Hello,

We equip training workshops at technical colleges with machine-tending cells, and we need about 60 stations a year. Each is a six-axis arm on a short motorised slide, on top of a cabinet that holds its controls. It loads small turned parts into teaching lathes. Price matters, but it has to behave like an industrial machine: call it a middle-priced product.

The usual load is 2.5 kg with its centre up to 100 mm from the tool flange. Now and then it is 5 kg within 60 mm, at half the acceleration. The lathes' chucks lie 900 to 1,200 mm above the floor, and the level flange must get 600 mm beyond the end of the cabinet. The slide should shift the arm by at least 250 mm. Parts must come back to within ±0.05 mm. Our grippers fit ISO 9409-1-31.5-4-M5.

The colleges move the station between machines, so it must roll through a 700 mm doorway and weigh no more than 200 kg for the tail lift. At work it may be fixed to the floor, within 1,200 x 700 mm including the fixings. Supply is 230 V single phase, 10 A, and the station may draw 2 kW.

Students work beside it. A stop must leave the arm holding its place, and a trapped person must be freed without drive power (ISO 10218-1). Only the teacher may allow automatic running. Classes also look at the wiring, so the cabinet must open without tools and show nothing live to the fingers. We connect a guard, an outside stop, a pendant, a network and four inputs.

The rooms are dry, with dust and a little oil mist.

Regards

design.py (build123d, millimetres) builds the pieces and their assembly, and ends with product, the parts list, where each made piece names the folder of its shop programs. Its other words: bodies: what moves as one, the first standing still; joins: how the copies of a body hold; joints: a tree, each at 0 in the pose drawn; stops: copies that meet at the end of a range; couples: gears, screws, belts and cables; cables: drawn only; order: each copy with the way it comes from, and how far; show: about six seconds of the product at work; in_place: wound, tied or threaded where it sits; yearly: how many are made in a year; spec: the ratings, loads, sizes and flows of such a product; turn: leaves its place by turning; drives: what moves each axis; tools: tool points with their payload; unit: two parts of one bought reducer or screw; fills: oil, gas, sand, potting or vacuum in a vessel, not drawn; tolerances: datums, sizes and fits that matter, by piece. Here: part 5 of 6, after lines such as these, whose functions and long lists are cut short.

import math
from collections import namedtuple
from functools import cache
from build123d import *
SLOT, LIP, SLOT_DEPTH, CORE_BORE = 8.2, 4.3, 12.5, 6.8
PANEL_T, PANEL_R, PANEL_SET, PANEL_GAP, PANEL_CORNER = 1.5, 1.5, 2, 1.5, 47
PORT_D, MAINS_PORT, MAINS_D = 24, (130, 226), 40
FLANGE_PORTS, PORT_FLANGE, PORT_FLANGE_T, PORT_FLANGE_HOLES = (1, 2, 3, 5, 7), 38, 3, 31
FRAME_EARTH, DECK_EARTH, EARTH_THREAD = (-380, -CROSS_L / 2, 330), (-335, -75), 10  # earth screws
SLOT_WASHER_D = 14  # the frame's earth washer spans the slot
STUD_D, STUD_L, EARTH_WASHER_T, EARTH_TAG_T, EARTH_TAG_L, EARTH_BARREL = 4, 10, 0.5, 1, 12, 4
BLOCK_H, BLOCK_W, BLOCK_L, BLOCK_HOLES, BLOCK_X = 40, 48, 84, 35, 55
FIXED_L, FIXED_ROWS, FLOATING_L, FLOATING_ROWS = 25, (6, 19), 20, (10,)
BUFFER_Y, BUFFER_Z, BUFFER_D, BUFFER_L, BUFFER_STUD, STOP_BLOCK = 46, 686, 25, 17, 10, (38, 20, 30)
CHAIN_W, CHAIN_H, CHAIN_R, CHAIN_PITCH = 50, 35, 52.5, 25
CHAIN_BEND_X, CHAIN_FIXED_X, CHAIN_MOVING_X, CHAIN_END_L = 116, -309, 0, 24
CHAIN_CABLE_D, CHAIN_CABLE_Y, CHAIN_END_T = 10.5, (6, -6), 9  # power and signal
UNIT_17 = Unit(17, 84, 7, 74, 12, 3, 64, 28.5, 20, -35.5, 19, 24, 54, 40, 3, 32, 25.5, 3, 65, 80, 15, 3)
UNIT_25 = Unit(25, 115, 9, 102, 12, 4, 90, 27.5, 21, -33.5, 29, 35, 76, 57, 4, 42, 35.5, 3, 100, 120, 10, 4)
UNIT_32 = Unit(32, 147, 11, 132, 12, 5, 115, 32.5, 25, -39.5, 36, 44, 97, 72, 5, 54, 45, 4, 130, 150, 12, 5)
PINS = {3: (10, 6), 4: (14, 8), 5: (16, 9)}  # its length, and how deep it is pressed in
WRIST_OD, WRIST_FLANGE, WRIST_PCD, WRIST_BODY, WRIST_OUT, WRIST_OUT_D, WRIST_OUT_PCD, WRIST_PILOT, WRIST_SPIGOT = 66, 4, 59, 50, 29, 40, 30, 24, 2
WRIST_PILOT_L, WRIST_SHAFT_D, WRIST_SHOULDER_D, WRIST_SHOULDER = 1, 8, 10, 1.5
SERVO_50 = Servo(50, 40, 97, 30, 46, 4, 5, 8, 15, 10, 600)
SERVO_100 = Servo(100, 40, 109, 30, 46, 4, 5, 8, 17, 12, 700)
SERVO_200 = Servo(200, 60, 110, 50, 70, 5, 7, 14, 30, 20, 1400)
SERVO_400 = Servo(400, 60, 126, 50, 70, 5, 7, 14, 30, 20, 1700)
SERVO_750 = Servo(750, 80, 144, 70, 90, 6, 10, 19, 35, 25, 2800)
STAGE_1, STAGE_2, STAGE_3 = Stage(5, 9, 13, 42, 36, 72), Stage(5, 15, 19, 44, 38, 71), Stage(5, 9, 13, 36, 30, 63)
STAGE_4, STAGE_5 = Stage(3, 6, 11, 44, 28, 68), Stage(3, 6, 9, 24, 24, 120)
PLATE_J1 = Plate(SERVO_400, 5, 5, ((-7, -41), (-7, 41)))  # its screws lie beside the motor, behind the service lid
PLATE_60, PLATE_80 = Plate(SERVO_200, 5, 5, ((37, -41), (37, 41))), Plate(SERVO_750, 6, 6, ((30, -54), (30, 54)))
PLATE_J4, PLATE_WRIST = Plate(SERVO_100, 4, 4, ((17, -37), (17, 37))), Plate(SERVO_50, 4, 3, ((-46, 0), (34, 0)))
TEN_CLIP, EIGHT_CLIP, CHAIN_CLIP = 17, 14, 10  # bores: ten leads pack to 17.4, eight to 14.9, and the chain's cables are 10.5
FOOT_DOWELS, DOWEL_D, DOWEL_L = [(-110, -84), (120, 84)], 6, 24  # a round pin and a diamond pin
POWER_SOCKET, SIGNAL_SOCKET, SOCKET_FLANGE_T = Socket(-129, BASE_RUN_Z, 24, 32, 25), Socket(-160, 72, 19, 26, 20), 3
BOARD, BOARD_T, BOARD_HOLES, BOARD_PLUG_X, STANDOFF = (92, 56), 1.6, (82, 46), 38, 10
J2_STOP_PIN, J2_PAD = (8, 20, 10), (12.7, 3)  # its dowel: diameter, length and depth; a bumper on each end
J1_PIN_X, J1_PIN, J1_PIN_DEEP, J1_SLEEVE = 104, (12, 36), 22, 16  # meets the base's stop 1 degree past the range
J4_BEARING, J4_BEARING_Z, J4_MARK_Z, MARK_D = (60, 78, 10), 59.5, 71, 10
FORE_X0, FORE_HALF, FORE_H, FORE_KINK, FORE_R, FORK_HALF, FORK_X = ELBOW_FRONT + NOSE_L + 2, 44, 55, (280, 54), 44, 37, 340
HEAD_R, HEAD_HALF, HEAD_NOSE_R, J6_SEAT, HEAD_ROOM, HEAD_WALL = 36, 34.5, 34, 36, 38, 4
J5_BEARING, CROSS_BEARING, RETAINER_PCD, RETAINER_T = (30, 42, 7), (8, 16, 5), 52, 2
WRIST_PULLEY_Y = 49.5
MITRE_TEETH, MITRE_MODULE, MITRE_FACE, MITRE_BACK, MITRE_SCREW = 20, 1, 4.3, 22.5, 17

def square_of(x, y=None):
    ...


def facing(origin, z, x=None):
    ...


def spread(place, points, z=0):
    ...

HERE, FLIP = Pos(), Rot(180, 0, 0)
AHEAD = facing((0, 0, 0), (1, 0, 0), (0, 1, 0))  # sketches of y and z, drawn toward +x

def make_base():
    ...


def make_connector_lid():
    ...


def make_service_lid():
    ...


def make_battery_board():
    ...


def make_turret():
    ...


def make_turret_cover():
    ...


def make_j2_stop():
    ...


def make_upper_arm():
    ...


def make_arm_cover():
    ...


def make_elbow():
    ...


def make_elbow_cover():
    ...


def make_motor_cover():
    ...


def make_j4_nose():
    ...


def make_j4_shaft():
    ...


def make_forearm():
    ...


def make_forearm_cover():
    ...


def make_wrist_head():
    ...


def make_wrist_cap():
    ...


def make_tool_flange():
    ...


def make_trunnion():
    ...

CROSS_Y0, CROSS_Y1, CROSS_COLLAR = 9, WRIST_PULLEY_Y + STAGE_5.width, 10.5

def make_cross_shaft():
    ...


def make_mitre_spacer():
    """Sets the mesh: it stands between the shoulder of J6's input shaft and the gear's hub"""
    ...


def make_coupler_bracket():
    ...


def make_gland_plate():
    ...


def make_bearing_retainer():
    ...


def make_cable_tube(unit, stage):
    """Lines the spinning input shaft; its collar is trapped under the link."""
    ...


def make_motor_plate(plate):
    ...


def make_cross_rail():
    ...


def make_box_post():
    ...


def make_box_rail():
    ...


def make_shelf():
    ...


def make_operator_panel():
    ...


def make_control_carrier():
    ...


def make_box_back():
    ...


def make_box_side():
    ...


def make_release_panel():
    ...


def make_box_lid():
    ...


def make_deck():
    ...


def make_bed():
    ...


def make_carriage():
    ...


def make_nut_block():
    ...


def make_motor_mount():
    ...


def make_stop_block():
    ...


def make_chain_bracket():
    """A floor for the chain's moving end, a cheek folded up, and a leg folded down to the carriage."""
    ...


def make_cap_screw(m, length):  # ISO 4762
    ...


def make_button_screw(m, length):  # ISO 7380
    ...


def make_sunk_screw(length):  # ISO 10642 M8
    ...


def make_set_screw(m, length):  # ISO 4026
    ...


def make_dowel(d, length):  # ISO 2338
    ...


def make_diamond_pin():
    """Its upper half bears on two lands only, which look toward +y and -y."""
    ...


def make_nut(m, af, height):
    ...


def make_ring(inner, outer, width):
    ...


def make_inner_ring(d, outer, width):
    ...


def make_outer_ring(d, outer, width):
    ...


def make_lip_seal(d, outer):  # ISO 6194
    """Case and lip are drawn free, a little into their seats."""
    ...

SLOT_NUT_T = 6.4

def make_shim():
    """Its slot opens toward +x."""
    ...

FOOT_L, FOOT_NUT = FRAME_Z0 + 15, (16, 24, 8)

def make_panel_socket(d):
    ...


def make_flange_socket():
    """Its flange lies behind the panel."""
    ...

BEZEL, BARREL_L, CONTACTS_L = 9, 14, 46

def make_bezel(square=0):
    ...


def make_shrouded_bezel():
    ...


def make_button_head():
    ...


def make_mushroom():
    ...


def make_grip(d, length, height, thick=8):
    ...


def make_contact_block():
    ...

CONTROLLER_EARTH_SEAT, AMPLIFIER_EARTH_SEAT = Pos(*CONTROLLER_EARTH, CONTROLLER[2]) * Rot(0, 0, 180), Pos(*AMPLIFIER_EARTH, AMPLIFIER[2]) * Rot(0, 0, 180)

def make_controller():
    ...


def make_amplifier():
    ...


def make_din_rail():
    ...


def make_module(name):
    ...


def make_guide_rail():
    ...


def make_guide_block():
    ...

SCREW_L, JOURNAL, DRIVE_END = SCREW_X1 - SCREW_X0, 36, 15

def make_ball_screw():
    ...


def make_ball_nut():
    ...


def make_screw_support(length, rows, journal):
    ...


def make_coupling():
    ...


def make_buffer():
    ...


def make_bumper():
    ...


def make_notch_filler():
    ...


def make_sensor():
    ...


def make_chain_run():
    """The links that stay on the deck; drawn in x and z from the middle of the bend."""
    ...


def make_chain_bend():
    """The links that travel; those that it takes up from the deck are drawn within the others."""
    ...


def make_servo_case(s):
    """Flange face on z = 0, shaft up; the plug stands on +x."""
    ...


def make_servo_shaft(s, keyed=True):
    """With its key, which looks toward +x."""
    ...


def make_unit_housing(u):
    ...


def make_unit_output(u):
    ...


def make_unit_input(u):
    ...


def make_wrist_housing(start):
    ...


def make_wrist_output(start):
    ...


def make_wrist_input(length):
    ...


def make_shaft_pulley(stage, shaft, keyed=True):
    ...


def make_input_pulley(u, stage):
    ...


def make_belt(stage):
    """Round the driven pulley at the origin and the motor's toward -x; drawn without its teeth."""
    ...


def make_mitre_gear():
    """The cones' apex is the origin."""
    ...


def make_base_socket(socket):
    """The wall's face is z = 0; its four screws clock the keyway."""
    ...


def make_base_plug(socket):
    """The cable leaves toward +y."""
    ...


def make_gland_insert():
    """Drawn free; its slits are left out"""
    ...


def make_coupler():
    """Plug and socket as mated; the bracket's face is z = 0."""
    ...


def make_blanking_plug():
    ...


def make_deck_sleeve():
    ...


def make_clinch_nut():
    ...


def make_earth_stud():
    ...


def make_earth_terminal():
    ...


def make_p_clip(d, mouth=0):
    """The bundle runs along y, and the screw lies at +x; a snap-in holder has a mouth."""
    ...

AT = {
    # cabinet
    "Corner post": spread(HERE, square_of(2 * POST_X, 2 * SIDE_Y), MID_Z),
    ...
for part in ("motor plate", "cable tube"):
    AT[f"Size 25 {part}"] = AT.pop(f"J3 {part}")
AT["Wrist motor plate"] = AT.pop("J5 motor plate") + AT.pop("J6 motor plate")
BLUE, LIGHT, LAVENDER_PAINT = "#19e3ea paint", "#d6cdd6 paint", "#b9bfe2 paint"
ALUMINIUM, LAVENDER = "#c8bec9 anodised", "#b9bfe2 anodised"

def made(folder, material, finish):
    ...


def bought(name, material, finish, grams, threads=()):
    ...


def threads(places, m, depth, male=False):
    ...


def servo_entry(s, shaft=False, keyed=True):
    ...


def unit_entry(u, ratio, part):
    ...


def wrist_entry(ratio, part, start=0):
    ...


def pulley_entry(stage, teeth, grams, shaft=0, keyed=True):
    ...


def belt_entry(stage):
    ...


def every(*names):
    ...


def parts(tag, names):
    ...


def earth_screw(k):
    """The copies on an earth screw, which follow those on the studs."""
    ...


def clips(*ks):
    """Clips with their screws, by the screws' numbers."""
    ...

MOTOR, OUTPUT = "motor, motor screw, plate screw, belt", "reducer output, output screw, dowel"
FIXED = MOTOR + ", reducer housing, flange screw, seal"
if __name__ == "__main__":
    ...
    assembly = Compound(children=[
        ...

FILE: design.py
        *[at * make_panel_socket(PORT_D) for at in AT["Port socket"]],  # Port socket
        *[at * make_nut(PORT_D, 28, 4) for at in AT["Port nut"]],  # Port nut
        *[at * make_flange_socket() for at in AT["Flange socket"]],  # Flange socket
        *[at * make_button_screw(3, 6) for at in AT["Port screw"]],  # Port screw
        AT["Mains socket"][0] * make_panel_socket(MAINS_D),  # Mains socket-1
        AT["Mains nut"][0] * make_nut(MAINS_D, 46, 5),  # Mains nut-1
        AT["Shelf"][0] * make_shelf(),  # Shelf-1
        *[at * make_button_screw(5, 12) for at in AT["Shelf screw"]],  # Shelf screw
        *[at * make_shim() for at in AT["Shim"]],  # Shim
        AT["Controller"][0] * make_controller(),  # Controller-1
        AT["Slide amplifier"][0] * make_amplifier(),  # Slide amplifier-1
        AT["DIN rail"][0] * make_din_rail(),  # DIN rail-1
        *[at * make_button_screw(4, 8) for at in AT["Unit screw"]],  # Unit screw
        *[at * make_clinch_nut() for at in AT["Clinch nut"]],  # Clinch nut
        *[at * make_earth_stud() for at in AT["Earth stud"]],  # Earth stud
        *[at * make_ring(4.3, 8, EARTH_WASHER_T) for at in AT["Earth washer"]],  # Earth washer
        AT["Slot washer"][0] * make_ring(4.3, SLOT_WASHER_D, EARTH_WASHER_T),  # Slot washer-1
        *[at * make_earth_terminal() for at in AT["Earth terminal"]],  # Earth terminal
        *[at * make_nut(4, 7, 3.2) for at in AT["Earth nut"]],  # Earth nut
        *[at * make_button_screw(4, 10) for at in AT["Earth screw"]],  # Earth screw
        AT["Breaker"][0] * make_module("Breaker"),  # Breaker-1
        AT["Mains filter"][0] * make_module("Mains filter"),  # Mains filter-1
        *[at * make_module("Contactor") for at in AT["Contactor"]],  # Contactor
        AT["Safety relay"][0] * make_module("Safety relay"),  # Safety relay-1
        AT["24 V supply"][0] * make_module("24 V supply"),  # 24 V supply-1
        AT["Terminal block"][0] * make_module("Terminal block"),  # Terminal block-1
        AT["Earth block"][0] * make_module("Earth block"),  # Earth block-1
        AT["Deck"][0] * make_deck(),  # Deck-1
        *[at * make_cap_screw(8, 20) for at in AT["Deck rail screw"]],  # Deck rail screw
        *[at * make_cap_screw(8, 25) for at in AT["Deck post screw"]],  # Deck post screw
        *[at * make_deck_sleeve() for at in AT["Deck sleeve"]],  # Deck sleeve
        *[at * make_box_post() for at in AT["Box post"]],  # Box post
        *[at * make_box_rail() for at in AT["Box rail"]],  # Box rail
        *[at * make_cross_rail() for at in AT["Box cross rail"]],  # Box cross rail
        AT["Operator panel"][0] * make_operator_panel(),  # Operator panel-1
        AT["Control carrier"][0] * make_control_carrier(),  # Control carrier-1
        *[at * make_cap_screw(5, 12) for at in AT["Carrier screw"]],  # Carrier screw
        AT["Box back"][0] * make_box_back(),  # Box back-1
        AT["Notch filler"][0] * make_notch_filler(),  # Notch filler-1
        AT["Box side"][0] * make_box_side(),  # Box side-1
        AT["Release panel"][0] * make_release_panel(),  # Release panel-1
        AT["Box lid"][0] * make_box_lid(),  # Box lid-1
        *[at * make_sunk_screw(25) for at in AT["Lid post screw"]],  # Lid post screw
        *[at * make_sunk_screw(20) for at in AT["Lid rail screw"]],  # Lid rail screw
        AT["Main switch"][0] * make_bezel(48),  # Main switch-1
        AT["Main switch head"][0] * make_grip(30, 34, 16),  # Main switch head-1
        AT["Mode selector"][0] * make_bezel(),  # Mode selector-1
        AT["Mode selector head"][0] * make_grip(23, 26, 16),  # Mode selector head-1
        AT["Start button"][0] * make_bezel(),  # Start button-1
        AT["Start button head"][0] * make_button_head(),  # Start button head-1
        AT["Key switch"][0] * make_bezel(),  # Key switch-1
        AT["Key switch head"][0] * make_grip(23, 20, 24, 2.4),  # Key switch head-1
        AT["Reset button"][0] * make_bezel(),  # Reset button-1
        AT["Reset button head"][0] * make_button_head(),  # Reset button head-1
        AT["Emergency stop"][0] * make_bezel(),  # Emergency stop-1
        AT["Emergency stop head"][0] * make_mushroom(),  # Emergency stop head-1
        *[at * make_contact_block() for at in AT["Contact block"]],  # Contact block
        AT["Stop contact block"][0] * make_contact_block(),  # Stop contact block-1
        *[at * make_contact_block() for at in AT["Mode contact block"]],  # Mode contact block
        AT["Brake selector"][0] * make_bezel(),  # Brake selector-1
        AT["Brake selector head"][0] * make_grip(23, 26, 12),  # Brake selector head-1
        AT["Brake selector block"][0] * make_contact_block(),  # Brake selector block-1
        AT["Release button"][0] * make_shrouded_bezel(),  # Release button-1
        AT["Release button head"][0] * make_button_head(),  # Release button head-1
        AT["Bed"][0] * make_bed(),  # Bed-1
        *[at * make_cap_screw(8, 45) for at in AT["Bed screw"]],  # Bed screw
        *[at * make_guide_rail() for at in AT["Guide rail"]],  # Guide rail
        *[at * make_cap_screw(6, 25) for at in AT["Rail screw"]],  # Rail screw
        *[at * make_guide_block() for at in AT["Guide block"]],  # Guide block
        AT["Carriage"][0] * make_carriage(),  # Carriage-1
        *[at * make_cap_screw(6, 16) for at in AT["Carriage screw"]],  # Carriage screw
        AT["Ball screw"][0] * make_ball_screw(),  # Ball screw-1
        AT["Ball nut"][0] * make_ball_nut(),  # Ball nut-1
        AT["Nut block"][0] * make_nut_block(),  # Nut block-1
        *[at * make_cap_screw(5, 20) for at in AT["Nut screw"]],  # Nut screw
        AT["Fixed support"][0] * make_screw_support(FIXED_L, FIXED_ROWS, 12),  # Fixed support-1
        AT["Fixed support sleeve"][0] * make_ring(12, 18, FIXED_L),  # Fixed support sleeve-1
        AT["Floating support"][0] * make_screw_support(FLOATING_L, FLOATING_ROWS, 10),  # Floating support-1
        AT["Floating support sleeve"][0] * make_ring(10, 16, 8),  # Floating support sleeve-1
        AT["Lock nut"][0] * make_nut(12, 17, 8),  # Lock nut-1
        *[at * make_cap_screw(6, 45) for at in AT["Support screw"]],  # Support screw
        AT["Coupling"][0] * make_coupling(),  # Coupling-1
        AT["Motor mount"][0] * make_motor_mount(),  # Motor mount-1
        *[at * make_cap_screw(6, 25) for at in AT["Mount screw"]],  # Mount screw
        AT["Slide motor"][0] * make_servo_case(SERVO_400),  # Slide motor-1
        AT["Slide motor shaft"][0] * make_servo_shaft(SERVO_400, False),  # Slide motor shaft-1
        *[at * make_cap_screw(5, 16) for at in AT["Slide motor screw"]],  # Slide motor screw
        *[at * make_stop_block() for at in AT["Stop block"]],  # Stop block
        *[at * make_cap_screw(6, 40) for at in AT["Stop block screw"]],  # Stop block screw
        *[at * make_buffer() for at in AT["Buffer"]],  # Buffer
        *[at * make_sensor() for at in AT["Sensor"]],  # Sensor
        *[at * make_cap_screw(3, 10) for at in AT["Sensor screw"]],  # Sensor screw
        AT["Chain run"][0] * make_chain_run(),  # Chain run-1
        AT["Chain bend"][0] * make_chain_bend(),  # Chain bend-1
        *[at * make_button_screw(5, 12) for at in AT["Chain deck screw"]],  # Chain deck screw
        AT["Chain bracket"][0] * make_chain_bracket(),  # Chain bracket-1
        *[at * make_button_screw(5, 10) for at in AT["Chain bracket screw"]],  # Chain bracket screw
        *[at * make_button_screw(5, 10) for at in AT["Chain end screw"]],  # Chain end screw
        AT["Base"][0] * make_base(),  # Base-1
        *[at * make_cap_screw(10, 25) for at in AT["Foot bolt"]],  # Foot bolt
        AT["Foot dowel"][0] * make_dowel(DOWEL_D, DOWEL_L),  # Foot dowel-1
        AT["Foot diamond pin"][0] * make_diamond_pin(),  # Foot diamond pin-1
        AT["Connector lid"][0] * make_connector_lid(),  # Connector lid-1
        *[at * make_button_screw(4, 8) for at in AT["Connector lid screw"]],  # Connector lid screw
        AT["Battery board"][0] * make_battery_board(),  # Battery board-1
        *[at * make_nut(3, 5.5, STANDOFF) for at in AT["Standoff"]],  # Standoff
        *[at * make_button_screw(3, 6) for at in AT["Board screw"]],  # Board screw
        AT["Power socket"][0] * make_base_socket(POWER_SOCKET),  # Power socket-1
        AT["Power plug"][0] * make_base_plug(POWER_SOCKET),  # Power plug-1
        AT["Signal socket"][0] * make_base_socket(SIGNAL_SOCKET),  # Signal socket-1
        AT["Signal plug"][0] * make_base_plug(SIGNAL_SOCKET),  # Signal plug-1
        *[at * make_button_screw(3, 8) for at in AT["Socket screw"]],  # Socket screw
        AT["Service lid"][0] * make_service_lid(),  # Service lid-1
        *[at * make_button_screw(4, 8) for at in AT["Service lid screw"]],  # Service lid screw
        *[at * make_p_clip(TEN_CLIP) for at in AT["Harness clip"]],  # Harness clip
        *[at * make_p_clip(EIGHT_CLIP) for at in AT["Small harness clip"]],  # Small harness clip
        *[at * make_p_clip(CHAIN_CLIP, 8) for at in AT["Cable holder"]],  # Cable holder
        *[at * make_cap_screw(5, 8) for at in AT["Clip screw"]],  # Clip screw
        AT["J1 motor"][0] * make_servo_case(SERVO_400),  # J1 motor-1
        AT["J1 motor shaft"][0] * make_servo_shaft(SERVO_400),  # J1 motor shaft-1
        *[at * make_cap_screw(5, 12) for at in AT["J1 motor screw"]],  # J1 motor screw
        AT["J1 motor pulley"][0] * make_shaft_pulley(STAGE_1, SERVO_400.shaft),  # J1 motor pulley-1
        AT["J1 motor set screw"][0] * make_set_screw(4, 8),  # J1 motor set screw-1
        AT["J1 belt"][0] * make_belt(STAGE_1),  # J1 belt-1
        *[at * make_cap_screw(5, 12) for at in AT["J1 plate screw"]],  # J1 plate screw
        AT["J1 input pulley"][0] * make_input_pulley(UNIT_32, STAGE_1),  # J1 input pulley-1
        *[at * make_cap_screw(4, 14) for at in AT["J1 pulley screw"]],  # J1 pulley screw
        AT["J1 reducer housing"][0] * make_unit_housing(UNIT_32),  # J1 reducer housing-1
        AT["J1 reducer output"][0] * make_unit_output(UNIT_32),  # J1 reducer output-1
        AT["J1 reducer input"][0] * make_unit_input(UNIT_32),  # J1 reducer input-1
        *[at * make_cap_screw(5, 20) for at in AT["J1 flange screw"]],  # J1 flange screw
        *[at * make_cap_screw(5, 22) for at in AT["J1 output screw"]],  # J1 output screw
        AT["J1 dowel"][0] * make_dowel(5, PINS[5][0]),  # J1 dowel-1
        AT["J1 seal"][0] * make_lip_seal(UNIT_32.hub, UNIT_32.seal),  # J1 seal-1
        AT["J1 motor plate"][0] * make_motor_plate(PLATE_J1),  # J1 motor plate-1
        AT["J1 cable tube"][0] * make_cable_tube(UNIT_32, STAGE_2),  # J1 cable tube-1
        AT["Size 25 motor plate"][0] * make_motor_plate(PLATE_60),  # Size 25 motor plate-1
        AT["Size 25 cable tube"][0] * make_cable_tube(UNIT_25, STAGE_3),  # Size 25 cable tube-1
        AT["Turret"][0] * make_turret(),  # Turret-1
        AT["Turret cover"][0] * make_turret_cover(),  # Turret cover-1
        *[at * make_cap_screw(4, 12) for at in AT["Turret cover screw"]],  # Turret cover screw
        *[at * make_button_screw(4, 12) for at in AT["Turret stay screw"]],  # Turret stay screw
        AT["J1 stop pin"][0] * make_dowel(*J1_PIN),  # J1 stop pin-1
        AT["J1 stop sleeve"][0] * make_ring(J1_PIN[0] - 0.3, J1_SLEEVE, J1_PIN[1] - J1_PIN_DEEP - 1),  # J1 stop sleeve-1
        AT["J2 stop"][0] * make_j2_stop(),  # J2 stop-1
        *[at * make_cap_screw(6, 30) for at in AT["J2 stop screw"]],  # J2 stop screw
        AT["J2 stop dowel"][0] * make_dowel(*J2_STOP_PIN[:2]),  # J2 stop dowel-1
        *[at * make_bumper() for at in AT["J2 stop bumper"]],  # J2 stop bumper
        AT["J2 motor"][0] * make_servo_case(SERVO_750),  # J2 motor-1
        AT["J2 motor shaft"][0] * make_servo_shaft(SERVO_750),  # J2 motor shaft-1
        *[at * make_cap_screw(6, 16) for at in AT["J2 motor screw"]],  # J2 motor screw
        AT["J2 motor pulley"][0] * make_shaft_pulley(STAGE_2, SERVO_750.shaft),  # J2 motor pulley-1
        AT["J2 motor set screw"][0] * make_set_screw(4, 8),  # J2 motor set screw-1
        AT["J2 belt"][0] * make_belt(STAGE_2),  # J2 belt-1
        *[at * make_cap_screw(6, 16) for at in AT["J2 plate screw"]],  # J2 plate screw
        AT["J2 input pulley"][0] * make_input_pulley(UNIT_32, STAGE_2),  # J2 input pulley-1
        *[at * make_cap_screw(4, 20) for at in AT["J2 pulley screw"]],  # J2 pulley screw
        AT["J2 reducer housing"][0] * make_unit_housing(UNIT_32),  # J2 reducer housing-1
        AT["J2 reducer output"][0] * make_unit_output(UNIT_32),  # J2 reducer output-1
        AT["J2 reducer input"][0] * make_unit_input(UNIT_32),  # J2 reducer input-1
        *[at * make_cap_screw(5, 20) for at in AT["J2 flange screw"]],  # J2 flange screw
        *[at * make_cap_screw(5, 22) for at in AT["J2 output screw"]],  # J2 output screw
        AT["J2 dowel"][0] * make_dowel(5, PINS[5][0]),  # J2 dowel-1
        AT["J2 seal"][0] * make_lip_seal(UNIT_32.hub, UNIT_32.seal),  # J2 seal-1
        AT["J2 motor plate"][0] * make_motor_plate(PLATE_80),  # J2 motor plate-1
        AT["J2 cable tube"][0] * make_cable_tube(UNIT_32, STAGE_2),  # J2 cable tube-1
        AT["Upper arm"][0] * make_upper_arm(),  # Upper arm-1
        AT["Arm cover"][0] * make_arm_cover(),  # Arm cover-1
        *[at * make_cap_screw(4, 55) for at in AT["Arm cover screw"]],  # Arm cover screw
        AT["Coupler bracket"][0] * make_coupler_bracket(),  # Coupler bracket-1
        *[at * make_button_screw(4, 8) for at in AT["Coupler bracket screw"]],  # Coupler bracket screw
        *[at * make_coupler() for at in AT["Harness coupler"]],  # Harness coupler
        *[at * make_coupler() for at in AT["Signal coupler"]],  # Signal coupler
        AT["Elbow"][0] * make_elbow(),  # Elbow-1
        AT["Elbow cover"][0] * make_elbow_cover(),  # Elbow cover-1
        *[at * make_cap_screw(4, 12) for at in AT["Elbow cover screw"]],  # Elbow cover screw
        AT["Motor cover"][0] * make_motor_cover(),  # Motor cover-1
        *[at * make_cap_screw(4, 12) for at in AT["Motor cover screw"]],  # Motor cover screw
        AT["J3 motor"][0] * make_servo_case(SERVO_200),  # J3 motor-1
        AT["J3 motor shaft"][0] * make_servo_shaft(SERVO_200),  # J3 motor shaft-1
        *[at * make_cap_screw(5, 12) for at in AT["J3 motor screw"]],  # J3 motor screw
        AT["J3 motor pulley"][0] * make_shaft_pulley(STAGE_3, SERVO_200.shaft),  # J3 motor pulley-1
        AT["J3 motor set screw"][0] * make_set_screw(4, 8),  # J3 motor set screw-1
        AT["J3 belt"][0] * make_belt(STAGE_3),  # J3 belt-1
        *[at * make_cap_screw(5, 12) for at in AT["J3 plate screw"]],  # J3 plate screw
        AT["J3 input pulley"][0] * make_input_pulley(UNIT_25, STAGE_3),  # J3 input pulley-1
        *[at * make_cap_screw(3, 14) for at in AT["J3 pulley screw"]],  # J3 pulley screw
        AT["J3 reducer housing"][0] * make_unit_housing(UNIT_25),  # J3 reducer housing-1
        AT["J3 reducer output"][0] * make_unit_output(UNIT_25),  # J3 reducer output-1
        AT["J3 reducer input"][0] * make_unit_input(UNIT_25),  # J3 reducer input-1
        *[at * make_cap_screw(4, 16) for at in AT["J3 flange screw"]],  # J3 flange screw
        *[at * make_cap_screw(4, 18) for at in AT["J3 output screw"]],  # J3 output screw
        AT["J3 dowel"][0] * make_dowel(4, PINS[4][0]),  # J3 dowel-1
        AT["J3 seal"][0] * make_lip_seal(UNIT_25.hub, UNIT_25.seal),  # J3 seal-1
        AT["J4 motor"][0] * make_servo_case(SERVO_100),  # J4 motor-1
        AT["J4 motor shaft"][0] * make_servo_shaft(SERVO_100),  # J4 motor shaft-1
        *[at * make_cap_screw(4, 10) for at in AT["J4 motor screw"]],  # J4 motor screw
        AT["J4 motor pulley"][0] * make_shaft_pulley(STAGE_4, SERVO_100.shaft),  # J4 motor pulley-1
        AT["J4 motor set screw"][0] * make_set_screw(3, 4),  # J4 motor set screw-1
        AT["J4 belt"][0] * make_belt(STAGE_4),  # J4 belt-1
        *[at * make_cap_screw(4, 10) for at in AT["J4 plate screw"]],  # J4 plate screw
        AT["J4 input pulley"][0] * make_input_pulley(UNIT_17, STAGE_4),  # J4 input pulley-1
        *[at * make_cap_screw(3, 12) for at in AT["J4 pulley screw"]],  # J4 pulley screw
        AT["J4 reducer housing"][0] * make_unit_housing(UNIT_17),  # J4 reducer housing-1
        AT["J4 reducer output"][0] * make_unit_output(UNIT_17),  # J4 reducer output-1
        AT["J4 reducer input"][0] * make_unit_input(UNIT_17),  # J4 reducer input-1
        *[at * make_cap_screw(3, 25) for at in AT["J4 flange screw"]],  # J4 flange screw
        *[at * make_cap_screw(3, 20) for at in AT["J4 output screw"]],  # J4 output screw
        AT["J4 dowel"][0] * make_dowel(3, PINS[3][0]),  # J4 dowel-1
        AT["J4 seal"][0] * make_lip_seal(UNIT_17.hub, UNIT_17.seal),  # J4 seal-1
        AT["J4 motor plate"][0] * make_motor_plate(PLATE_J4),  # J4 motor plate-1
        AT["J4 cable tube"][0] * make_cable_tube(UNIT_17, STAGE_4),  # J4 cable tube-1
        AT["J4 nose"][0] * make_j4_nose(),  # J4 nose-1
        AT["J4 mark"][0] * make_dowel(MARK_D, 24),  # J4 mark-1
        AT["J4 shaft"][0] * make_j4_shaft(),  # J4 shaft-1
        AT["J4 bearing inner"][0] * make_inner_ring(*J4_BEARING),  # J4 bearing inner-1
        AT["J4 bearing outer"][0] * make_outer_ring(*J4_BEARING),  # J4 bearing outer-1
        AT["Forearm"][0] * make_forearm(),  # Forearm-1
        *[at * make_cap_screw(4, 20) for at in AT["Forearm screw"]],  # Forearm screw
        AT["Forearm dowel"][0] * make_dowel(3, PINS[3][0]),  # Forearm dowel-1
        AT["Forearm plug"][0] * make_blanking_plug(),  # Forearm plug-1
        AT["Gland insert"][0] * make_gland_insert(),  # Gland insert-1
        AT["Gland plate"][0] * make_gland_plate(),  # Gland plate-1
        *[at * make_cap_screw(3, 10) for at in AT["Gland screw"]],  # Gland screw
        *[at * make_forearm_cover() for at in AT["Forearm cover"]],  # Forearm cover
        *[at * make_cap_screw(3, 10) for at in AT["Forearm cover screw"]],  # Forearm cover screw
        *[at * make_motor_plate(PLATE_WRIST) for at in AT["Wrist motor plate"]],  # Wrist motor plate
        AT["J5 motor"][0] * make_servo_case(SERVO_50),  # J5 motor-1
        AT["J5 motor shaft"][0] * make_servo_shaft(SERVO_50),  # J5 motor shaft-1
        *[at * make_cap_screw(4, 10) for at in AT["J5 motor screw"]],  # J5 motor screw
        AT["J5 motor pulley"][0] * make_shaft_pulley(STAGE_5, SERVO_50.shaft),  # J5 motor pulley-1
        AT["J5 motor set screw"][0] * make_set_screw(3, 4),  # J5 motor set screw-1
        AT["J5 belt"][0] * make_belt(STAGE_5),  # J5 belt-1
        *[at * make_cap_screw(3, 10) for at in AT["J5 plate screw"]],  # J5 plate screw
        AT["J5 input pulley"][0] * make_shaft_pulley(STAGE_5, WRIST_SHAFT_D, False),  # J5 input pulley-1
        AT["J5 input set screw"][0] * make_set_screw(3, 4),  # J5 input set screw-1
        AT["J5 reducer housing"][0] * make_wrist_housing(0),  # J5 reducer housing-1
        AT["J5 reducer output"][0] * make_wrist_output(45),  # J5 reducer output-1
        AT["J5 reducer input"][0] * make_wrist_input(WRIST_PULLEY_Y + STAGE_5.width - FORE_HALF - WRIST_FLANGE),  # J5 reducer input-1
        *[at * make_cap_screw(3, 10) for at in AT["J5 flange screw"]],  # J5 flange screw
        *[at * make_cap_screw(4, 12) for at in AT["J5 output screw"]],  # J5 output screw
        AT["J5 dowel"][0] * make_dowel(3, PINS[3][0]),  # J5 dowel-1
        AT["J6 motor"][0] * make_servo_case(SERVO_50),  # J6 motor-1
        AT["J6 motor shaft"][0] * make_servo_shaft(SERVO_50),  # J6 motor shaft-1
        *[at * make_cap_screw(4, 10) for at in AT["J6 motor screw"]],  # J6 motor screw
        AT["J6 motor pulley"][0] * make_shaft_pulley(STAGE_5, SERVO_50.shaft),  # J6 motor pulley-1
        AT["J6 motor set screw"][0] * make_set_screw(3, 4),  # J6 motor set screw-1
        AT["J6 belt"][0] * make_belt(STAGE_5),  # J6 belt-1
        *[at * make_cap_screw(3, 10) for at in AT["J6 plate screw"]],  # J6 plate screw
        AT["J6 input pulley"][0] * make_shaft_pulley(STAGE_5, WRIST_SHAFT_D, False),  # J6 input pulley-1
        AT["J6 input set screw"][0] * make_set_screw(3, 4),  # J6 input set screw-1
        AT["J6 reducer housing"][0] * make_wrist_housing(30),  # J6 reducer housing-1
        AT["J6 reducer output"][0] * make_wrist_output(0),  # J6 reducer output-1
        AT["J6 reducer input"][0] * make_wrist_input(J6_SEAT - CROSS_Y0),  # J6 reducer input-1
        *[at * make_cap_screw(3, 16) for at in AT["J6 flange screw"]],  # J6 flange screw
        *[at * make_cap_screw(4, 18) for at in AT["J6 output screw"]],  # J6 output screw
        AT["J6 dowel"][0] * make_dowel(3, PINS[3][0]),  # J6 dowel-1
        AT["Wrist head"][0] * make_wrist_head(),  # Wrist head-1
        AT["Trunnion"][0] * make_trunnion(),  # Trunnion-1
        AT["Trunnion set screw"][0] * make_set_screw(4, 12),  # Trunnion set screw-1
        AT["Cross shaft"][0] * make_cross_shaft(),  # Cross shaft-1
        *[at * make_mitre_gear() for at in AT["Mitre gear"]],  # Mitre gear
        *[at * make_set_screw(3, 4) for at in AT["Mitre set screw"]],  # Mitre set screw
        AT["Mitre spacer"][0] * make_mitre_spacer(),  # Mitre spacer-1
        *[at * make_inner_ring(*CROSS_BEARING) for at in AT["Cross bearing inner"]],  # Cross bearing inner
        *[at * make_outer_ring(*CROSS_BEARING) for at in AT["Cross bearing outer"]],  # Cross bearing outer
        AT["J5 bearing inner"][0] * make_inner_ring(*J5_BEARING),  # J5 bearing inner-1
        AT["J5 bearing outer"][0] * make_outer_ring(*J5_BEARING),  # J5 bearing outer-1
        AT["Bearing retainer"][0] * make_bearing_retainer(),  # Bearing retainer-1
        *[at * make_button_screw(3, 8) for at in AT["Retainer screw"]],  # Retainer screw
        AT["Wrist cap"][0] * make_wrist_cap(),  # Wrist cap-1
        AT["Tool flange"][0] * make_tool_flange(),  # Tool flange-1
    ])

product = {
    "name": "Six-axis arm on a slide and controller cabinet",
    "yearly": 60,
    "pieces": {
        "Corner post": made("corner_post", "aluminium 6063-T6", ALUMINIUM),
        "Long rail": made("long_rail", "aluminium 6063-T6", ALUMINIUM),
        "Middle post": made("middle_post", "aluminium 6063-T6", ALUMINIUM),
        "Cross rail": made("cross_rail", "aluminium 6063-T6", ALUMINIUM),
        "Corner bracket": bought("die-cast corner bracket 40 x 40 for slot 8", "aluminium", LAVENDER_PAINT, 45),
        "Corner screw": {"bought": "ISO7380 M8x16"},
        "Slot nut M8": bought("slot nut M8 for slot 8, with teeth that cut through anodising", "steel", "zinc steel", 10, threads([Pos(0, 0, 1.2 - LIP)], 8, SLOT_NUT_T + 1.2)),
        "Slot nut M5": bought("slot nut M5 for slot 8, with teeth that cut through anodising", "steel", "zinc steel", 10, threads([Pos(0, 0, 1.2 - LIP)], 5, SLOT_NUT_T + 1.2)),
        "Slot nut M4": bought("slot nut M4 for slot 8, with teeth that cut through anodising", "steel", "zinc steel", 10, threads([Pos(0, 0, 1.2 - LIP)], 4, SLOT_NUT_T + 1.2)),
        "Foot plate": made("foot_plate", "aluminium 6061-T6", ALUMINIUM),
        "Foot plate screw": {"bought": "ISO10642 M8x30"},
        "Foot plate rail screw": {"bought": "ISO4762 M8x25"},
        "Levelling foot": bought("levelling foot M16 x 100, base 76 with two holes", "steel", LIGHT, 330, threads([Pos(0, 0, FOOT_L)], 16, FOOT_L - 30, True)),
        "Foot lock nut": {"bought": "ISO4035 M16"},
        "Castor fork": bought("swivel castor 50 with brake and top plate", "steel", LAVENDER_PAINT, 180),
        "Castor wheel": bought("swivel castor 50 with brake and top plate", "PA6", LIGHT, 45),
        "Castor screw": {"bought": "ISO7380 M6x12"},
        "Bracket upright": made("bracket_upright", "mild steel S235", LIGHT),
        "Bracket toe": made("bracket_toe", "mild steel S235", LIGHT),
        "Bracket rib": made("bracket_rib", "mild steel S235", LIGHT),
        "Bracket screw": {"bought": "ISO7380 M8x20"},
        "Door": made("door", "steel DC01", "#a79da8 paint"),
        "Handle": bought("recessed snap-in pull handle 104 x 58", "ABS", "#b9bfe2 plastic", 25),
        "Catch": bought("door catch with magnet, for slot 8 profile, 4 kg", "PA6", "black plastic", 7),
        "Catch magnet": bought("door catch with magnet, for slot 8 profile, 4 kg", "ferrite magnet between mild steel poles", "zinc steel", 13),
        "Catch screw": {"bought": "ISO4762 M5x16"},
        "Port panel": made("port_panel", "steel DC01", "white paint"),
        "End panel": made("end_panel", "steel DC01", "white paint"),
        "End panel screw": {"bought": "ISO7380 M5x12"},
        "Fan filter": bought("finger guard with filter mat for a 120 fan", "ABS", "#a79da8 plastic", 35),
        "Fan": bought("fan 120 x 25, 24 V 4 W", "PBT", "black plastic", 160),
        "Fan guard": bought("wire finger guard for a 120 fan", "steel", "chrome", 35),
        "Fan screw": {"bought": "ISO7380 M4x40"},
        "Fan nut": {"bought": "ISO10511 M4"},
        "Port socket": bought("circular panel socket M24, 12 pins, 60 V 3 A", "zinc", "#a79da8 paint", 30, threads([Pos(0, 0, 12)], PORT_D, 12, True)),
        "Port nut": bought("panel nut M24 x 1", "brass", "nickel", 7, threads([Pos(0, 0, 4)], PORT_D, 4)),
        "Flange socket": bought("circular socket with square flange 38, rear mounted, screened, 19 pins, 60 V 3 A", "zinc", "#a79da8 paint", 50, threads(spread(HERE, square_of(PORT_FLANGE_HOLES), PANEL_T + PORT_FLANGE_T), 3, PORT_FLANGE_T)),
        "Port screw": {"bought": "ISO7380 M3x6"},
        "Mains socket": bought("circular mains inlet M40, 2 poles and earth, 250 V 16 A, with closed back shell and cord grip", "PA6", "#a79da8 plastic", 60, threads([Pos(0, 0, 12)], MAINS_D, 12, True)),
        "Mains nut": bought("panel nut M40 x 1.5", "PA6", "black plastic", 5, threads([Pos(0, 0, 5)], MAINS_D, 5)),
        "Shelf": made("shelf", "galvanised steel DX51D", "zinc steel"),
        "Shelf screw": {"bought": "ISO7380 M5x12"},
        "Shim": bought("slotted shim 16 x 16 for M5, from a set of 0.5 to 1.5 thick", "stainless steel", "steel", 1.4),
        "Controller": bought("robot controller with six servo amplifiers, 230 V 2 kVA, earth screw, safe torque off, two-channel mode input with safely limited speed, pendant and network ports, "
                             "24 V brake supply input, six brake release inputs, IP20", "steel", "grey paint", 12000, threads([CONTROLLER_EARTH_SEAT], 4, EARTH_THREAD)),
        "Slide amplifier": bought("servo amplifier 400 W, 230 V, 8.5 A peak, earth screw, safe torque off, safety bus, 24 V brake supply and release inputs, IP20", "aluminium", "dark grey paint", 1000,
                                  threads([AMPLIFIER_EARTH_SEAT], 4, EARTH_THREAD)),
        "DIN rail": bought("top-hat rail 35 x 7.5, EN 60715", "steel", "zinc steel", 110),
        "Unit screw": {"bought": "ISO7380 M4x8"},
        "Clinch nut": {"bought": "CLINCH M4"},
        "Earth stud": {"bought": "STUD M4x10"},
        "Earth washer": bought("serrated lock washer M4, DIN 6798 A", "steel", "zinc steel", 0.2),
        "Slot washer": bought("toothed contact washer M4, 14 across", "steel", "zinc steel", 0.5),
        "Earth terminal": bought("ring terminal M4 for the earth wire", "copper", "tin", 0.4),
        "Earth nut": {"bought": "ISO4032 M4"},
        "Earth screw": {"bought": "ISO7380 M4x10"},
        "Breaker": bought("circuit breaker with 30 mA residual current trip, type B, 2 poles, C10, 230 V 10 A, IP20", "PA6", "light grey plastic", 220),
        "Mains filter": bought("mains filter 250 V 10 A for top-hat rail, low leakage, with earth terminal, IP20", "PA6", "light grey plastic", 300),
        "Contactor": bought("contactor 3 poles 12 A with mirror contact, coil 24 V, IP20", "PA6", "light grey plastic", 350),
        "Safety relay": bought("configurable safety relay, 24 V, six two-channel inputs, feedback loop, four safety outputs", "PA6", "light grey plastic", 300),
        "24 V supply": bought("power supply 230 V to 24 V 10 A for top-hat rail, with earth terminal, IP20", "PA6", "light grey plastic", 600),
        "Terminal block": bought("terminal block, 6 poles of 4 ways, for top-hat rail, four of them with fuses 5 x 20: two F 4 A and two F 2 A", "PA6", "light grey plastic", 60),
        "Earth block": bought("earth terminal block, 7 poles of 4 ways, with a metal foot on the top-hat rail", "PA6", "light grey plastic", 120),
        "Deck": made("deck", "aluminium 6061-T6", LAVENDER),
        "Deck rail screw": {"bought": "ISO4762 M8x20"},
        "Deck post screw": {"bought": "ISO4762 M8x25"},
        "Deck sleeve": bought("rubber grommet sleeve for a 50 hole, 20 long", "rubber EPDM", "black rubber", 9),
        "Box post": made("box_post", "aluminium 6063-T6", LAVENDER),
        "Box rail": made("box_rail", "aluminium 6063-T6", LAVENDER),
        "Box cross rail": made("cross_rail", "aluminium 6063-T6", LAVENDER),
        "Operator panel": made("operator_panel", "steel DC01", "#e2e2e0 paint"),
        "Control carrier": made("control_carrier", "steel DC01", "zinc steel"),
        "Carrier screw": {"bought": "ISO4762 M5x12"},
        "Box back": made("box_back", "steel DC01", LIGHT),
        "Notch filler": bought("self-adhesive foam strip 20 x 26, cut 80 long", "foam", "black rubber", 6),
        "Box side": made("box_side", "steel DC01", LIGHT),
        "Release panel": made("release_panel", "steel DC01", LIGHT),
        "Box lid": made("box_lid", "aluminium 6061-T6", "white paint"),
        "Lid post screw": {"bought": "ISO10642 M8x25"},
        "Lid rail screw": {"bought": "ISO10642 M8x20"},
        "Main switch": bought("rotary main switch, 2 poles, 230 V 20 A", "PA6", "black plastic", 20, threads([Pos(0, 0, BARREL_L)], 22, BARREL_L, True)),
        "Main switch head": bought("rotary main switch, 2 poles, 230 V 20 A", "PA6", "black plastic", 8),
        "Mode selector": bought("selector switch 22 mm, 2 positions, 24 V", "PA6", "chrome", 20, threads([Pos(0, 0, BARREL_L)], 22, BARREL_L, True)),
        "Mode selector head": bought("selector switch 22 mm, 2 positions, 24 V", "PA6", "light grey plastic", 8),
        "Start button": bought("push button 22 mm, green, 24 V", "PA6", "chrome", 20, threads([Pos(0, 0, BARREL_L)], 22, BARREL_L, True)),
        "Start button head": bought("push button 22 mm, green, 24 V", "PA6", "#8fd88f plastic", 8),
        "Key switch": bought("key switch 22 mm, 2 positions, 24 V", "PA6", "chrome", 20, threads([Pos(0, 0, BARREL_L)], 22, BARREL_L, True)),
        "Key switch head": bought("key switch 22 mm, 2 positions, 24 V", "PA6", "steel", 8),
        "Reset button": bought("push button 22 mm, yellow, 24 V", "PA6", "chrome", 20, threads([Pos(0, 0, BARREL_L)], 22, BARREL_L, True)),
        "Reset button head": bought("push button 22 mm, yellow, 24 V", "PA6", "#e8d870 plastic", 8),
        "Emergency stop": bought("emergency stop button 22 mm, mushroom 40, 2 contacts, 24 V", "PA6", "chrome", 20, threads([Pos(0, 0, BARREL_L)], 22, BARREL_L, True)),
        "Emergency stop head": bought("emergency stop button 22 mm, mushroom 40, 2 contacts, 24 V", "PA6", "#f07878 plastic", 8),
        "Contact block": bought("contact block with ring nut for 22 mm devices, 2 poles, normally open, 230 V 20 A, shrouded terminals IP20", "PA6", "black plastic", 35,
                                threads([Pos(0, 0, BARREL_L + 1)], 22, BARREL_L + 1)),
        "Stop contact block": bought("contact block with ring nut for 22 mm devices, 2 poles, normally closed, positive opening to IEC 60947-5-1, 24 V 2 A, IP20", "PA6", "black plastic", 35,
                                     threads([Pos(0, 0, BARREL_L + 1)], 22, BARREL_L + 1)),
        "Mode contact block": bought("contact block with ring nut for 22 mm devices, 4 poles, positive opening, 24 V 2 A, IP20", "PA6", "black plastic", 45, threads([Pos(0, 0, BARREL_L + 1)], 22, BARREL_L + 1)),
        "Brake selector": bought("step switch 22 mm, off and 7 positions, 24 V", "PA6", "chrome", 20, threads([Pos(0, 0, BARREL_L)], 22, BARREL_L, True)),
        "Brake selector head": bought("step switch 22 mm, off and 7 positions, 24 V", "PA6", "black plastic", 8),

        "Brake selector block": bought("contact block with ring nut for a 22 mm step switch, 1 pole, 7 ways, 24 V 2 A, IP20", "PA6", "black plastic", 45, threads([Pos(0, 0, BARREL_L + 1)], 22, BARREL_L + 1)),
        "Release button": bought("push button 22 mm, black, momentary, with guard collar, 24 V", "PA6", "chrome", 24, threads([Pos(0, 0, BARREL_L)], 22, BARREL_L, True)),
        "Release button head": bought("push button 22 mm, black, momentary, with guard collar, 24 V", "PA6", "black plastic", 8),
        "Bed": made("bed", "aluminium 6061-T6", ALUMINIUM),
        "Bed screw": {"bought": "ISO4762 M8x45"},
        "Guide rail": bought("profile rail 25, 570 long, with two blocks", "steel", "steel", 1830),
        "Rail screw": {"bought": "ISO4762 M6x25"},
        "Guide block": bought("profile rail 25, 570 long, with two blocks", "steel", "dark grey paint", 510, threads(spread(HERE, square_of(BLOCK_HOLES), BLOCK_H), 6, 9)),
        "Carriage": made("carriage", "aluminium 6061-T6", "#d9782a anodised"),
        "Carriage screw": {"bought": "ISO4762 M6x16"},
        "Ball screw": bought("ball screw 16 x 10 with flanged nut, ends machined", "steel", "steel", 765, threads([Pos(0, 0, -FIXED_L)], 12, JOURNAL - FIXED_L, True)),
        "Ball nut": bought("ball screw 16 x 10 with flanged nut, ends machined", "steel", "steel", 240),
        "Nut block": made("nut_block", "aluminium 6061-T6", "aluminium"),
        "Nut screw": {"bought": "ISO4762 M5x20"},
        "Fixed support": bought("fixed bearing support BK12", "steel", "blackened steel", 330),
        "Fixed support sleeve": bought("fixed bearing support BK12", "steel", "steel", 30),
        "Floating support": bought("floating bearing support BF12", "steel", "blackened steel", 280),
        "Floating support sleeve": bought("floating bearing support BF12", "steel", "steel", 10),
        "Lock nut": bought("bearing lock nut M12 x 1", "steel", "blackened steel", 9, threads([Pos(0, 0, 8)], 12, 8)),
        "Support screw": {"bought": "ISO4762 M6x45"},
        "Coupling": bought("clamp coupling 32 x 33, bores 14 and 10", "aluminium", "aluminium", 60),
        "Motor mount": made("motor_mount", "aluminium 6061-T6", "aluminium"),
        "Mount screw": {"bought": "ISO4762 M6x25"},
        "Slide motor": servo_entry(SERVO_400, keyed=False),
        "Slide motor shaft": servo_entry(SERVO_400, True, keyed=False),
        "Slide motor screw": {"bought": "ISO4762 M5x16"},
        "Stop block": made("stop_block", "aluminium 6061-T6", "black anodised"),
        "Stop block screw": {"bought": "ISO4762 M6x40"},
        "Buffer": bought("polyurethane buffer 25 x 17 with stud M6, 12 J", "rubber", "black rubber", 15, threads([HERE], 6, BUFFER_STUD, True)),
        "Sensor": bought("inductive proximity sensor, flat, range 4 mm, 24 V", "PBT", "black plastic", 6),
        "Sensor screw": {"bought": "ISO4762 M3x10"},
        "Chain run": bought(f"drag chain 25 x 40, radius {CHAIN_R}, with strain relief end links", "PA6", "#5d5a60 plastic", 110),
        "Chain bend": bought(f"drag chain 25 x 40, radius {CHAIN_R}, with strain relief end links", "PA6", "#5d5a60 plastic", 220, threads([facing((12 - CHAIN_BEND_X + CHAIN_MOVING_X, CHAIN_R - CHAIN_H / 2, z), (0, -1, 0)) for z in (-12, 12)], 5, CHAIN_END_T)),
        "Chain deck screw": {"bought": "ISO7380 M5x12"},
        "Chain bracket": made("chain_bracket", "steel DC01", LIGHT),
        "Chain bracket screw": {"bought": "ISO7380 M5x10"},
        "Chain end screw": {"bought": "ISO7380 M5x10"},
        "Base": made("base", "aluminium A356", BLUE),
        "Foot bolt": {"bought": "ISO4762 M10x25"},
        "Foot dowel": {"bought": "ISO2338 6x24"},
        "Foot diamond pin": bought("diamond locating pin 6 x 24, hardened", "steel", "steel", 4.5),
        "Connector lid": made("connector_lid", "aluminium 5052-H32", BLUE),
        "Connector lid screw": {"bought": "ISO7380 M4x8"},
        "Battery board": made("battery_board", "FR4", "green"),
        "Standoff": bought("hexagon standoff M3 x 10", "brass", "brass", 2, threads([Pos(0, 0, STANDOFF)], 3, STANDOFF)),
        "Board screw": {"bought": "ISO7380 M3x6"},
        "Power socket": bought("hybrid push-pull connector, 250 V, 7 poles of 16 A and 12 of 8 A, keyed: socket with square flange 32 and elbow plug", "brass", "nickel", 60),
        "Power plug": bought("hybrid push-pull connector, 250 V, 7 poles of 16 A and 12 of 8 A, keyed: socket with square flange 32 and elbow plug", "brass", "nickel", 95),
        "Signal socket": bought("push-pull connector, 30 poles, 60 V 3 A, keyed: socket with square flange 26 and elbow plug", "brass", "nickel", 35),
        "Signal plug": bought("push-pull connector, 30 poles, 60 V 3 A, keyed: socket with square flange 26 and elbow plug", "brass", "nickel", 60),
        "Socket screw": {"bought": "ISO7380 M3x8"},
        "Service lid": made("service_lid", "aluminium 5052-H32", BLUE),
        "Service lid screw": {"bought": "ISO7380 M4x8"},
        "Harness clip": bought("nylon cable clamp, closing to 17 mm, for one M5 screw", "PA6", "black plastic", 3),
        "Small harness clip": bought("nylon cable clamp, closing to 14 mm, for one M5 screw", "PA6", "black plastic", 2.5),
        "Cable holder": bought("nylon snap-in holder for a cable of 10 to 11 mm, for one M5 screw", "PA6", "black plastic", 1.5),
        "Clip screw": {"bought": "ISO4762 M5x8"},
        "J1 motor": servo_entry(SERVO_400),
        "J1 motor shaft": servo_entry(SERVO_400, True),
        "J1 motor screw": {"bought": "ISO4762 M5x12"},
        "J1 motor pulley": pulley_entry(STAGE_1, STAGE_1.motor, 80, SERVO_400.shaft),
        "J1 motor set screw": {"bought": "ISO4026 M4x8"},
        "J1 belt": belt_entry(STAGE_1),
        "J1 plate screw": {"bought": "ISO4762 M5x12"},
        "J1 input pulley": pulley_entry(STAGE_1, STAGE_1.driven, 72),
        "J1 pulley screw": {"bought": "ISO4762 M4x14"},
        "J1 reducer housing": unit_entry(UNIT_32, 100, 0),
        "J1 reducer output": unit_entry(UNIT_32, 100, 1),
        "J1 reducer input": unit_entry(UNIT_32, 100, 2),
        "J1 flange screw": {"bought": "ISO4762 M5x20"},
        "J1 output screw": {"bought": "ISO4762 M5x22"},
        "J1 dowel": {"bought": "ISO2338 5x16"},
        "J1 seal": bought("rotary shaft seal 130 x 150 x 8, type A", "rubber NBR", "black rubber", 55),
        "J1 motor plate": made("j1_motor_plate", "mild steel S235", "blackened steel"),
        "J1 cable tube": made("j2_cable_tube", "acetal (POM)", "white plastic"),
        "Size 25 motor plate": made("size_25_motor_plate", "mild steel S235", "blackened steel"),
        "Size 25 cable tube": made("size_25_cable_tube", "acetal (POM)", "white plastic"),
        "Turret": made("turret", "aluminium A356", BLUE),
        "Turret cover": made("turret_cover", "ABS", BLUE),
        "Turret cover screw": {"bought": "ISO4762 M4x12"},
        "Turret stay screw": {"bought": "ISO7380 M4x12", "finish": BLUE},
        "J1 stop pin": {"bought": "ISO2338 12x36"},
        "J1 stop sleeve": bought("polyurethane tube 12 x 16, 90 Shore A, cut 13 long", "rubber", "black rubber", 1.5),
        "J2 stop": made("j2_stop", "mild steel S235", BLUE),
        "J2 stop screw": {"bought": "ISO4762 M6x30"},
        "J2 stop dowel": {"bought": "ISO2338 8x20"},
        "J2 stop bumper": bought("self-adhesive polyurethane bumper 12.7 x 12.7 x 3", "rubber", "black rubber", 0.6),
        "J2 motor": servo_entry(SERVO_750),
        "J2 motor shaft": servo_entry(SERVO_750, True),
        "J2 motor screw": {"bought": "ISO4762 M6x16"},
        "J2 motor pulley": pulley_entry(STAGE_2, STAGE_2.motor, 130, SERVO_750.shaft),
        "J2 motor set screw": {"bought": "ISO4026 M4x8"},
        "J2 belt": belt_entry(STAGE_2),
        "J2 plate screw": {"bought": "ISO4762 M6x16"},
        "J2 input pulley": pulley_entry(STAGE_2, STAGE_2.driven, 125),
        "J2 pulley screw": {"bought": "ISO4762 M4x20"},
        "J2 reducer housing": unit_entry(UNIT_32, 100, 0),
        "J2 reducer output": unit_entry(UNIT_32, 100, 1),
        "J2 reducer input": unit_entry(UNIT_32, 100, 2),
        "J2 flange screw": {"bought": "ISO4762 M5x20"},
        "J2 output screw": {"bought": "ISO4762 M5x22"},
        "J2 dowel": {"bought": "ISO2338 5x16"},
        "J2 seal": bought("rotary shaft seal 130 x 150 x 8, type A", "rubber NBR", "black rubber", 55),
        "J2 motor plate": made("j2_motor_plate", "mild steel S235", "blackened steel"),
        "J2 cable tube": made("j2_cable_tube", "acetal (POM)", "white plastic"),
        "Upper arm": made("upper_arm", "aluminium A356", BLUE),
        "Arm cover": made("arm_cover", "aluminium 6061-T6", BLUE),
        "Arm cover screw": {"bought": "ISO4762 M4x55"},
        "Coupler bracket": made("coupler_bracket", "galvanised steel DX51D", "zinc steel"),
        "Coupler bracket screw": {"bought": "ISO7380 M4x8"},
        "Harness coupler": bought("latching wire-to-wire connector pair, pitch 3, 12 poles, 250 V 5 A, keyed, snap-in", "PA6", "black plastic", 5),
        "Signal coupler": bought("latching wire-to-wire connector pair, pitch 2, 18 poles, 60 V 2 A, keyed, snap-in", "PA6", "white plastic", 5),
        "Elbow": made("elbow", "aluminium A356", BLUE),
        "Elbow cover": made("elbow_cover", "ABS", BLUE),
        "Elbow cover screw": {"bought": "ISO4762 M4x12"},
        "Motor cover": made("motor_cover", "ABS", BLUE),
        "Motor cover screw": {"bought": "ISO4762 M4x12"},
        "J3 motor": servo_entry(SERVO_200),
        "J3 motor shaft": servo_entry(SERVO_200, True),
        "J3 motor screw": {"bought": "ISO4762 M5x12"},
        "J3 motor pulley": pulley_entry(STAGE_3, STAGE_3.motor, 55, SERVO_200.shaft),
        "J3 motor set screw": {"bought": "ISO4026 M4x8"},
        "J3 belt": belt_entry(STAGE_3),
        "J3 plate screw": {"bought": "ISO4762 M5x12"},
        "J3 input pulley": pulley_entry(STAGE_3, STAGE_3.driven, 58),
        "J3 pulley screw": {"bought": "ISO4762 M3x14"},
        "J3 reducer housing": unit_entry(UNIT_25, 100, 0),
        "J3 reducer output": unit_entry(UNIT_25, 100, 1),
        "J3 reducer input": unit_entry(UNIT_25, 100, 2),
        "J3 flange screw": {"bought": "ISO4762 M4x16"},
        "J3 output screw": {"bought": "ISO4762 M4x18"},
        "J3 dowel": {"bought": "ISO2338 4x14"},
        "J3 seal": bought("rotary shaft seal 100 x 120 x 8, type A", "rubber NBR", "black rubber", 40),
        "J4 motor": servo_entry(SERVO_100),
        "J4 motor shaft": servo_entry(SERVO_100, True),
        "J4 motor screw": {"bought": "ISO4762 M4x10"},
        "J4 motor pulley": pulley_entry(STAGE_4, STAGE_4.motor, 15, SERVO_100.shaft),
        "J4 motor set screw": {"bought": "ISO4026 M3x4"},
        "J4 belt": belt_entry(STAGE_4),
        "J4 plate screw": {"bought": "ISO4762 M4x10"},
        "J4 input pulley": pulley_entry(STAGE_4, STAGE_4.driven, 25),
        "J4 pulley screw": {"bought": "ISO4762 M3x12"},
        "J4 reducer housing": unit_entry(UNIT_17, 50, 0),
        "J4 reducer output": unit_entry(UNIT_17, 50, 1),
        "J4 reducer input": unit_entry(UNIT_17, 50, 2),
        "J4 flange screw": {"bought": "ISO4762 M3x25"},
        "J4 output screw": {"bought": "ISO4762 M3x20"},
        "J4 dowel": {"bought": "ISO2338 3x10"},
        "J4 seal": bought("rotary shaft seal 65 x 80 x 8, type A", "rubber NBR", "black rubber", 25),
        "J4 motor plate": made("j4_motor_plate", "mild steel S235", "blackened steel"),
        "J4 cable tube": made("j4_cable_tube", "acetal (POM)", "white plastic"),
        "J4 nose": made("j4_nose", "aluminium 6061-T6", BLUE),
        "J4 mark": {"bought": "ISO2338 10x24", "finish": BLUE},
        "J4 shaft": made("j4_shaft", "aluminium 6061-T6", "aluminium"),
        "J4 bearing inner": bought("thin section ball bearing 6812 C3, 60 x 78 x 10, sealed", "steel", "steel", 40),
        "J4 bearing outer": bought("thin section ball bearing 6812 C3, 60 x 78 x 10, sealed", "steel", "steel", 60),
        "Forearm": made("forearm", "aluminium A356", BLUE),
        "Forearm screw": {"bought": "ISO4762 M4x20"},
        "Forearm dowel": {"bought": "ISO2338 3x10"},
        "Forearm plug": bought("blanking plug for a 52 hole", "LDPE", "#19e3ea plastic", 5),
        "Gland insert": bought("slit cable gland insert for a 30 bore, 10 long, for four leads of 4.5", "rubber NBR", "black rubber", 8),
        "Gland plate": made("gland_plate", "mild steel S235", "blackened steel"),
        "Gland screw": {"bought": "ISO4762 M3x10"},
        "Forearm cover": made("forearm_cover", "ABS", BLUE),
        "Forearm cover screw": {"bought": "ISO4762 M3x10"},
        "Wrist motor plate": made("wrist_motor_plate", "mild steel S235", "blackened steel"),
        "J5 motor": servo_entry(SERVO_50),
        "J5 motor shaft": servo_entry(SERVO_50, True),
        "J5 motor screw": {"bought": "ISO4762 M4x10"},
        "J5 motor pulley": pulley_entry(STAGE_5, STAGE_5.motor, 9, SERVO_50.shaft),
        "J5 motor set screw": {"bought": "ISO4026 M3x4"},
        "J5 belt": belt_entry(STAGE_5),
        "J5 plate screw": {"bought": "ISO4762 M3x10"},
        "J5 input pulley": pulley_entry(STAGE_5, STAGE_5.driven, 9, WRIST_SHAFT_D, False),
        "J5 input set screw": {"bought": "ISO4026 M3x4"},
        "J5 reducer housing": wrist_entry(80, 0),
        "J5 reducer output": wrist_entry(80, 1, 45),
        "J5 reducer input": wrist_entry(80, 2),
        "J5 flange screw": {"bought": "ISO4762 M3x10"},
        "J5 output screw": {"bought": "ISO4762 M4x12"},
        "J5 dowel": {"bought": "ISO2338 3x10"},
        "J6 motor": servo_entry(SERVO_50),
        "J6 motor shaft": servo_entry(SERVO_50, True),
        "J6 motor screw": {"bought": "ISO4762 M4x10"},
        "J6 motor pulley": pulley_entry(STAGE_5, STAGE_5.motor, 9, SERVO_50.shaft),
        "J6 motor set screw": {"bought": "ISO4026 M3x4"},
        "J6 belt": belt_entry(STAGE_5),
        "J6 plate screw": {"bought": "ISO4762 M3x10"},
        "J6 input pulley": pulley_entry(STAGE_5, STAGE_5.driven, 9, WRIST_SHAFT_D, False),
        "J6 input set screw": {"bought": "ISO4026 M3x4"},
        "J6 reducer housing": wrist_entry(50, 0),
        "J6 reducer output": wrist_entry(50, 1, 0),
        "J6 reducer input": wrist_entry(50, 2),
        "J6 flange screw": {"bought": "ISO4762 M3x16"},
        "J6 output screw": {"bought": "ISO4762 M4x18"},
        "J6 dowel": {"bought": "ISO2338 3x10"},
        "Wrist head": made("wrist_head", "aluminium A356", BLUE),
        "Trunnion": made("trunnion", "aluminium 6061-T6", "aluminium"),
        "Trunnion set screw": {"bought": "ISO4026 M4x12"},
        "Cross shaft": made("cross_shaft", "steel C45", "steel"),
        "Mitre gear": bought("mitre gear, module 1, 20 teeth, hardened, bore 8", "steel", "blackened steel", 16, threads([Pos(8, 0, MITRE_SCREW) * AHEAD], 3, 4)),
        "Mitre set screw": {"bought": "ISO4026 M3x4"},
        "Mitre spacer": made("mitre_spacer", "steel C45", "blackened steel"),
        "Cross bearing inner": {"bought": "BEARING 688"},
        "Cross bearing outer": {"bought": "BEARING 688"},
        "J5 bearing inner": bought("thin section ball bearing 6806 C3, 30 x 42 x 7, sealed", "steel", "steel", 10),
        "J5 bearing outer": bought("thin section ball bearing 6806 C3, 30 x 42 x 7, sealed", "steel", "steel", 14),
        "Bearing retainer": made("bearing_retainer", "mild steel S235", "blackened steel"),
        "Retainer screw": {"bought": "ISO7380 M3x8"},
        "Wrist cap": made("wrist_cap", "aluminium 6061-T6", BLUE),
        "Tool flange": made("tool_flange", "steel C45", BLUE),
    },
    "bodies": {
        "frame": every("Deck"),
        "screw": every("Ball screw", "Fixed support sleeve", "Floating support sleeve", "Lock nut", "Coupling", "Slide motor shaft"),
        "carriage": every("Carriage", "Guide block", "Carriage screw", "Ball nut", "Nut block", "Nut screw", "Chain bracket", "Chain bracket screw", "Chain bend", "Base", "Foot bolt", "Foot dowel", "Foot diamond pin", "Connector lid",
                          "Connector lid screw", "Battery board", "Standoff", "Board screw", "Power socket", "Power plug", "Signal socket", "Signal plug", "Socket screw", "Service lid", "Service lid screw", "Chain end screw")
        + parts("J1", FIXED + ", motor plate") + clips(0, 5, 6) + earth_screw(2),
        "turret": every("Turret", "Turret cover", "Turret cover screw", "Turret stay screw") + parts("J1", OUTPUT + ", cable tube, stop pin, stop sleeve")
        + parts("J2", FIXED + ", motor plate, stop, stop screw, stop dowel, stop bumper") + clips(1),
        "upper arm": every("Upper arm", "Arm cover", "Arm cover screw", "J2 cable tube", "Size 25 cable tube", "Coupler bracket", "Coupler bracket screw", "Harness coupler", "Signal coupler")
        + parts("J2", OUTPUT) + parts("J3", OUTPUT) + clips(2, 3) + earth_screw(5),
        "elbow": every("Elbow", "Elbow cover", "Elbow cover screw", "Motor cover", "Motor cover screw", "Size 25 motor plate") + parts("J3", FIXED) + parts("J4", FIXED + ", motor plate, nose, mark, bearing outer")
        + clips(4),
        "forearm": every("Forearm", "Forearm screw", "Forearm dowel", "Forearm plug", "Gland insert", "Gland plate", "Gland screw", "Forearm cover", "Forearm cover screw", "Wrist motor plate", "Bearing retainer", "Retainer screw")
        + parts("J4", OUTPUT + ", shaft, cable tube, bearing inner") + parts("J5", MOTOR + ", reducer housing, flange screw, bearing outer") + parts("J6", MOTOR),
        "head": every("Wrist head", "Trunnion", "Trunnion set screw", "Cross bearing outer", "Wrist cap") + parts("J5", OUTPUT + ", bearing inner") + parts("J6", "reducer housing, flange screw"),
        "flange": every("Tool flange") + parts("J6", OUTPUT),
        **{f"{tag} rotor": parts(tag, "motor shaft, motor pulley, motor set screw") for tag in ("J1", "J2", "J3", "J4", "J5", "J6")},
        **{f"{tag} input": parts(tag, "reducer input, input pulley, pulley screw") for tag in ("J1", "J2", "J3", "J4")},
        "J5 input": parts("J5", "reducer input, input pulley, input set screw"),
        "cross shaft": every("Cross shaft", "Cross bearing inner") + parts("J6", "input pulley, input set screw") + ["Mitre gear-1", "Mitre set screw-1"],
        "J6 input": ["J6 reducer input-1", "Mitre gear-2", "Mitre set screw-2", "Mitre spacer-1"],
    },
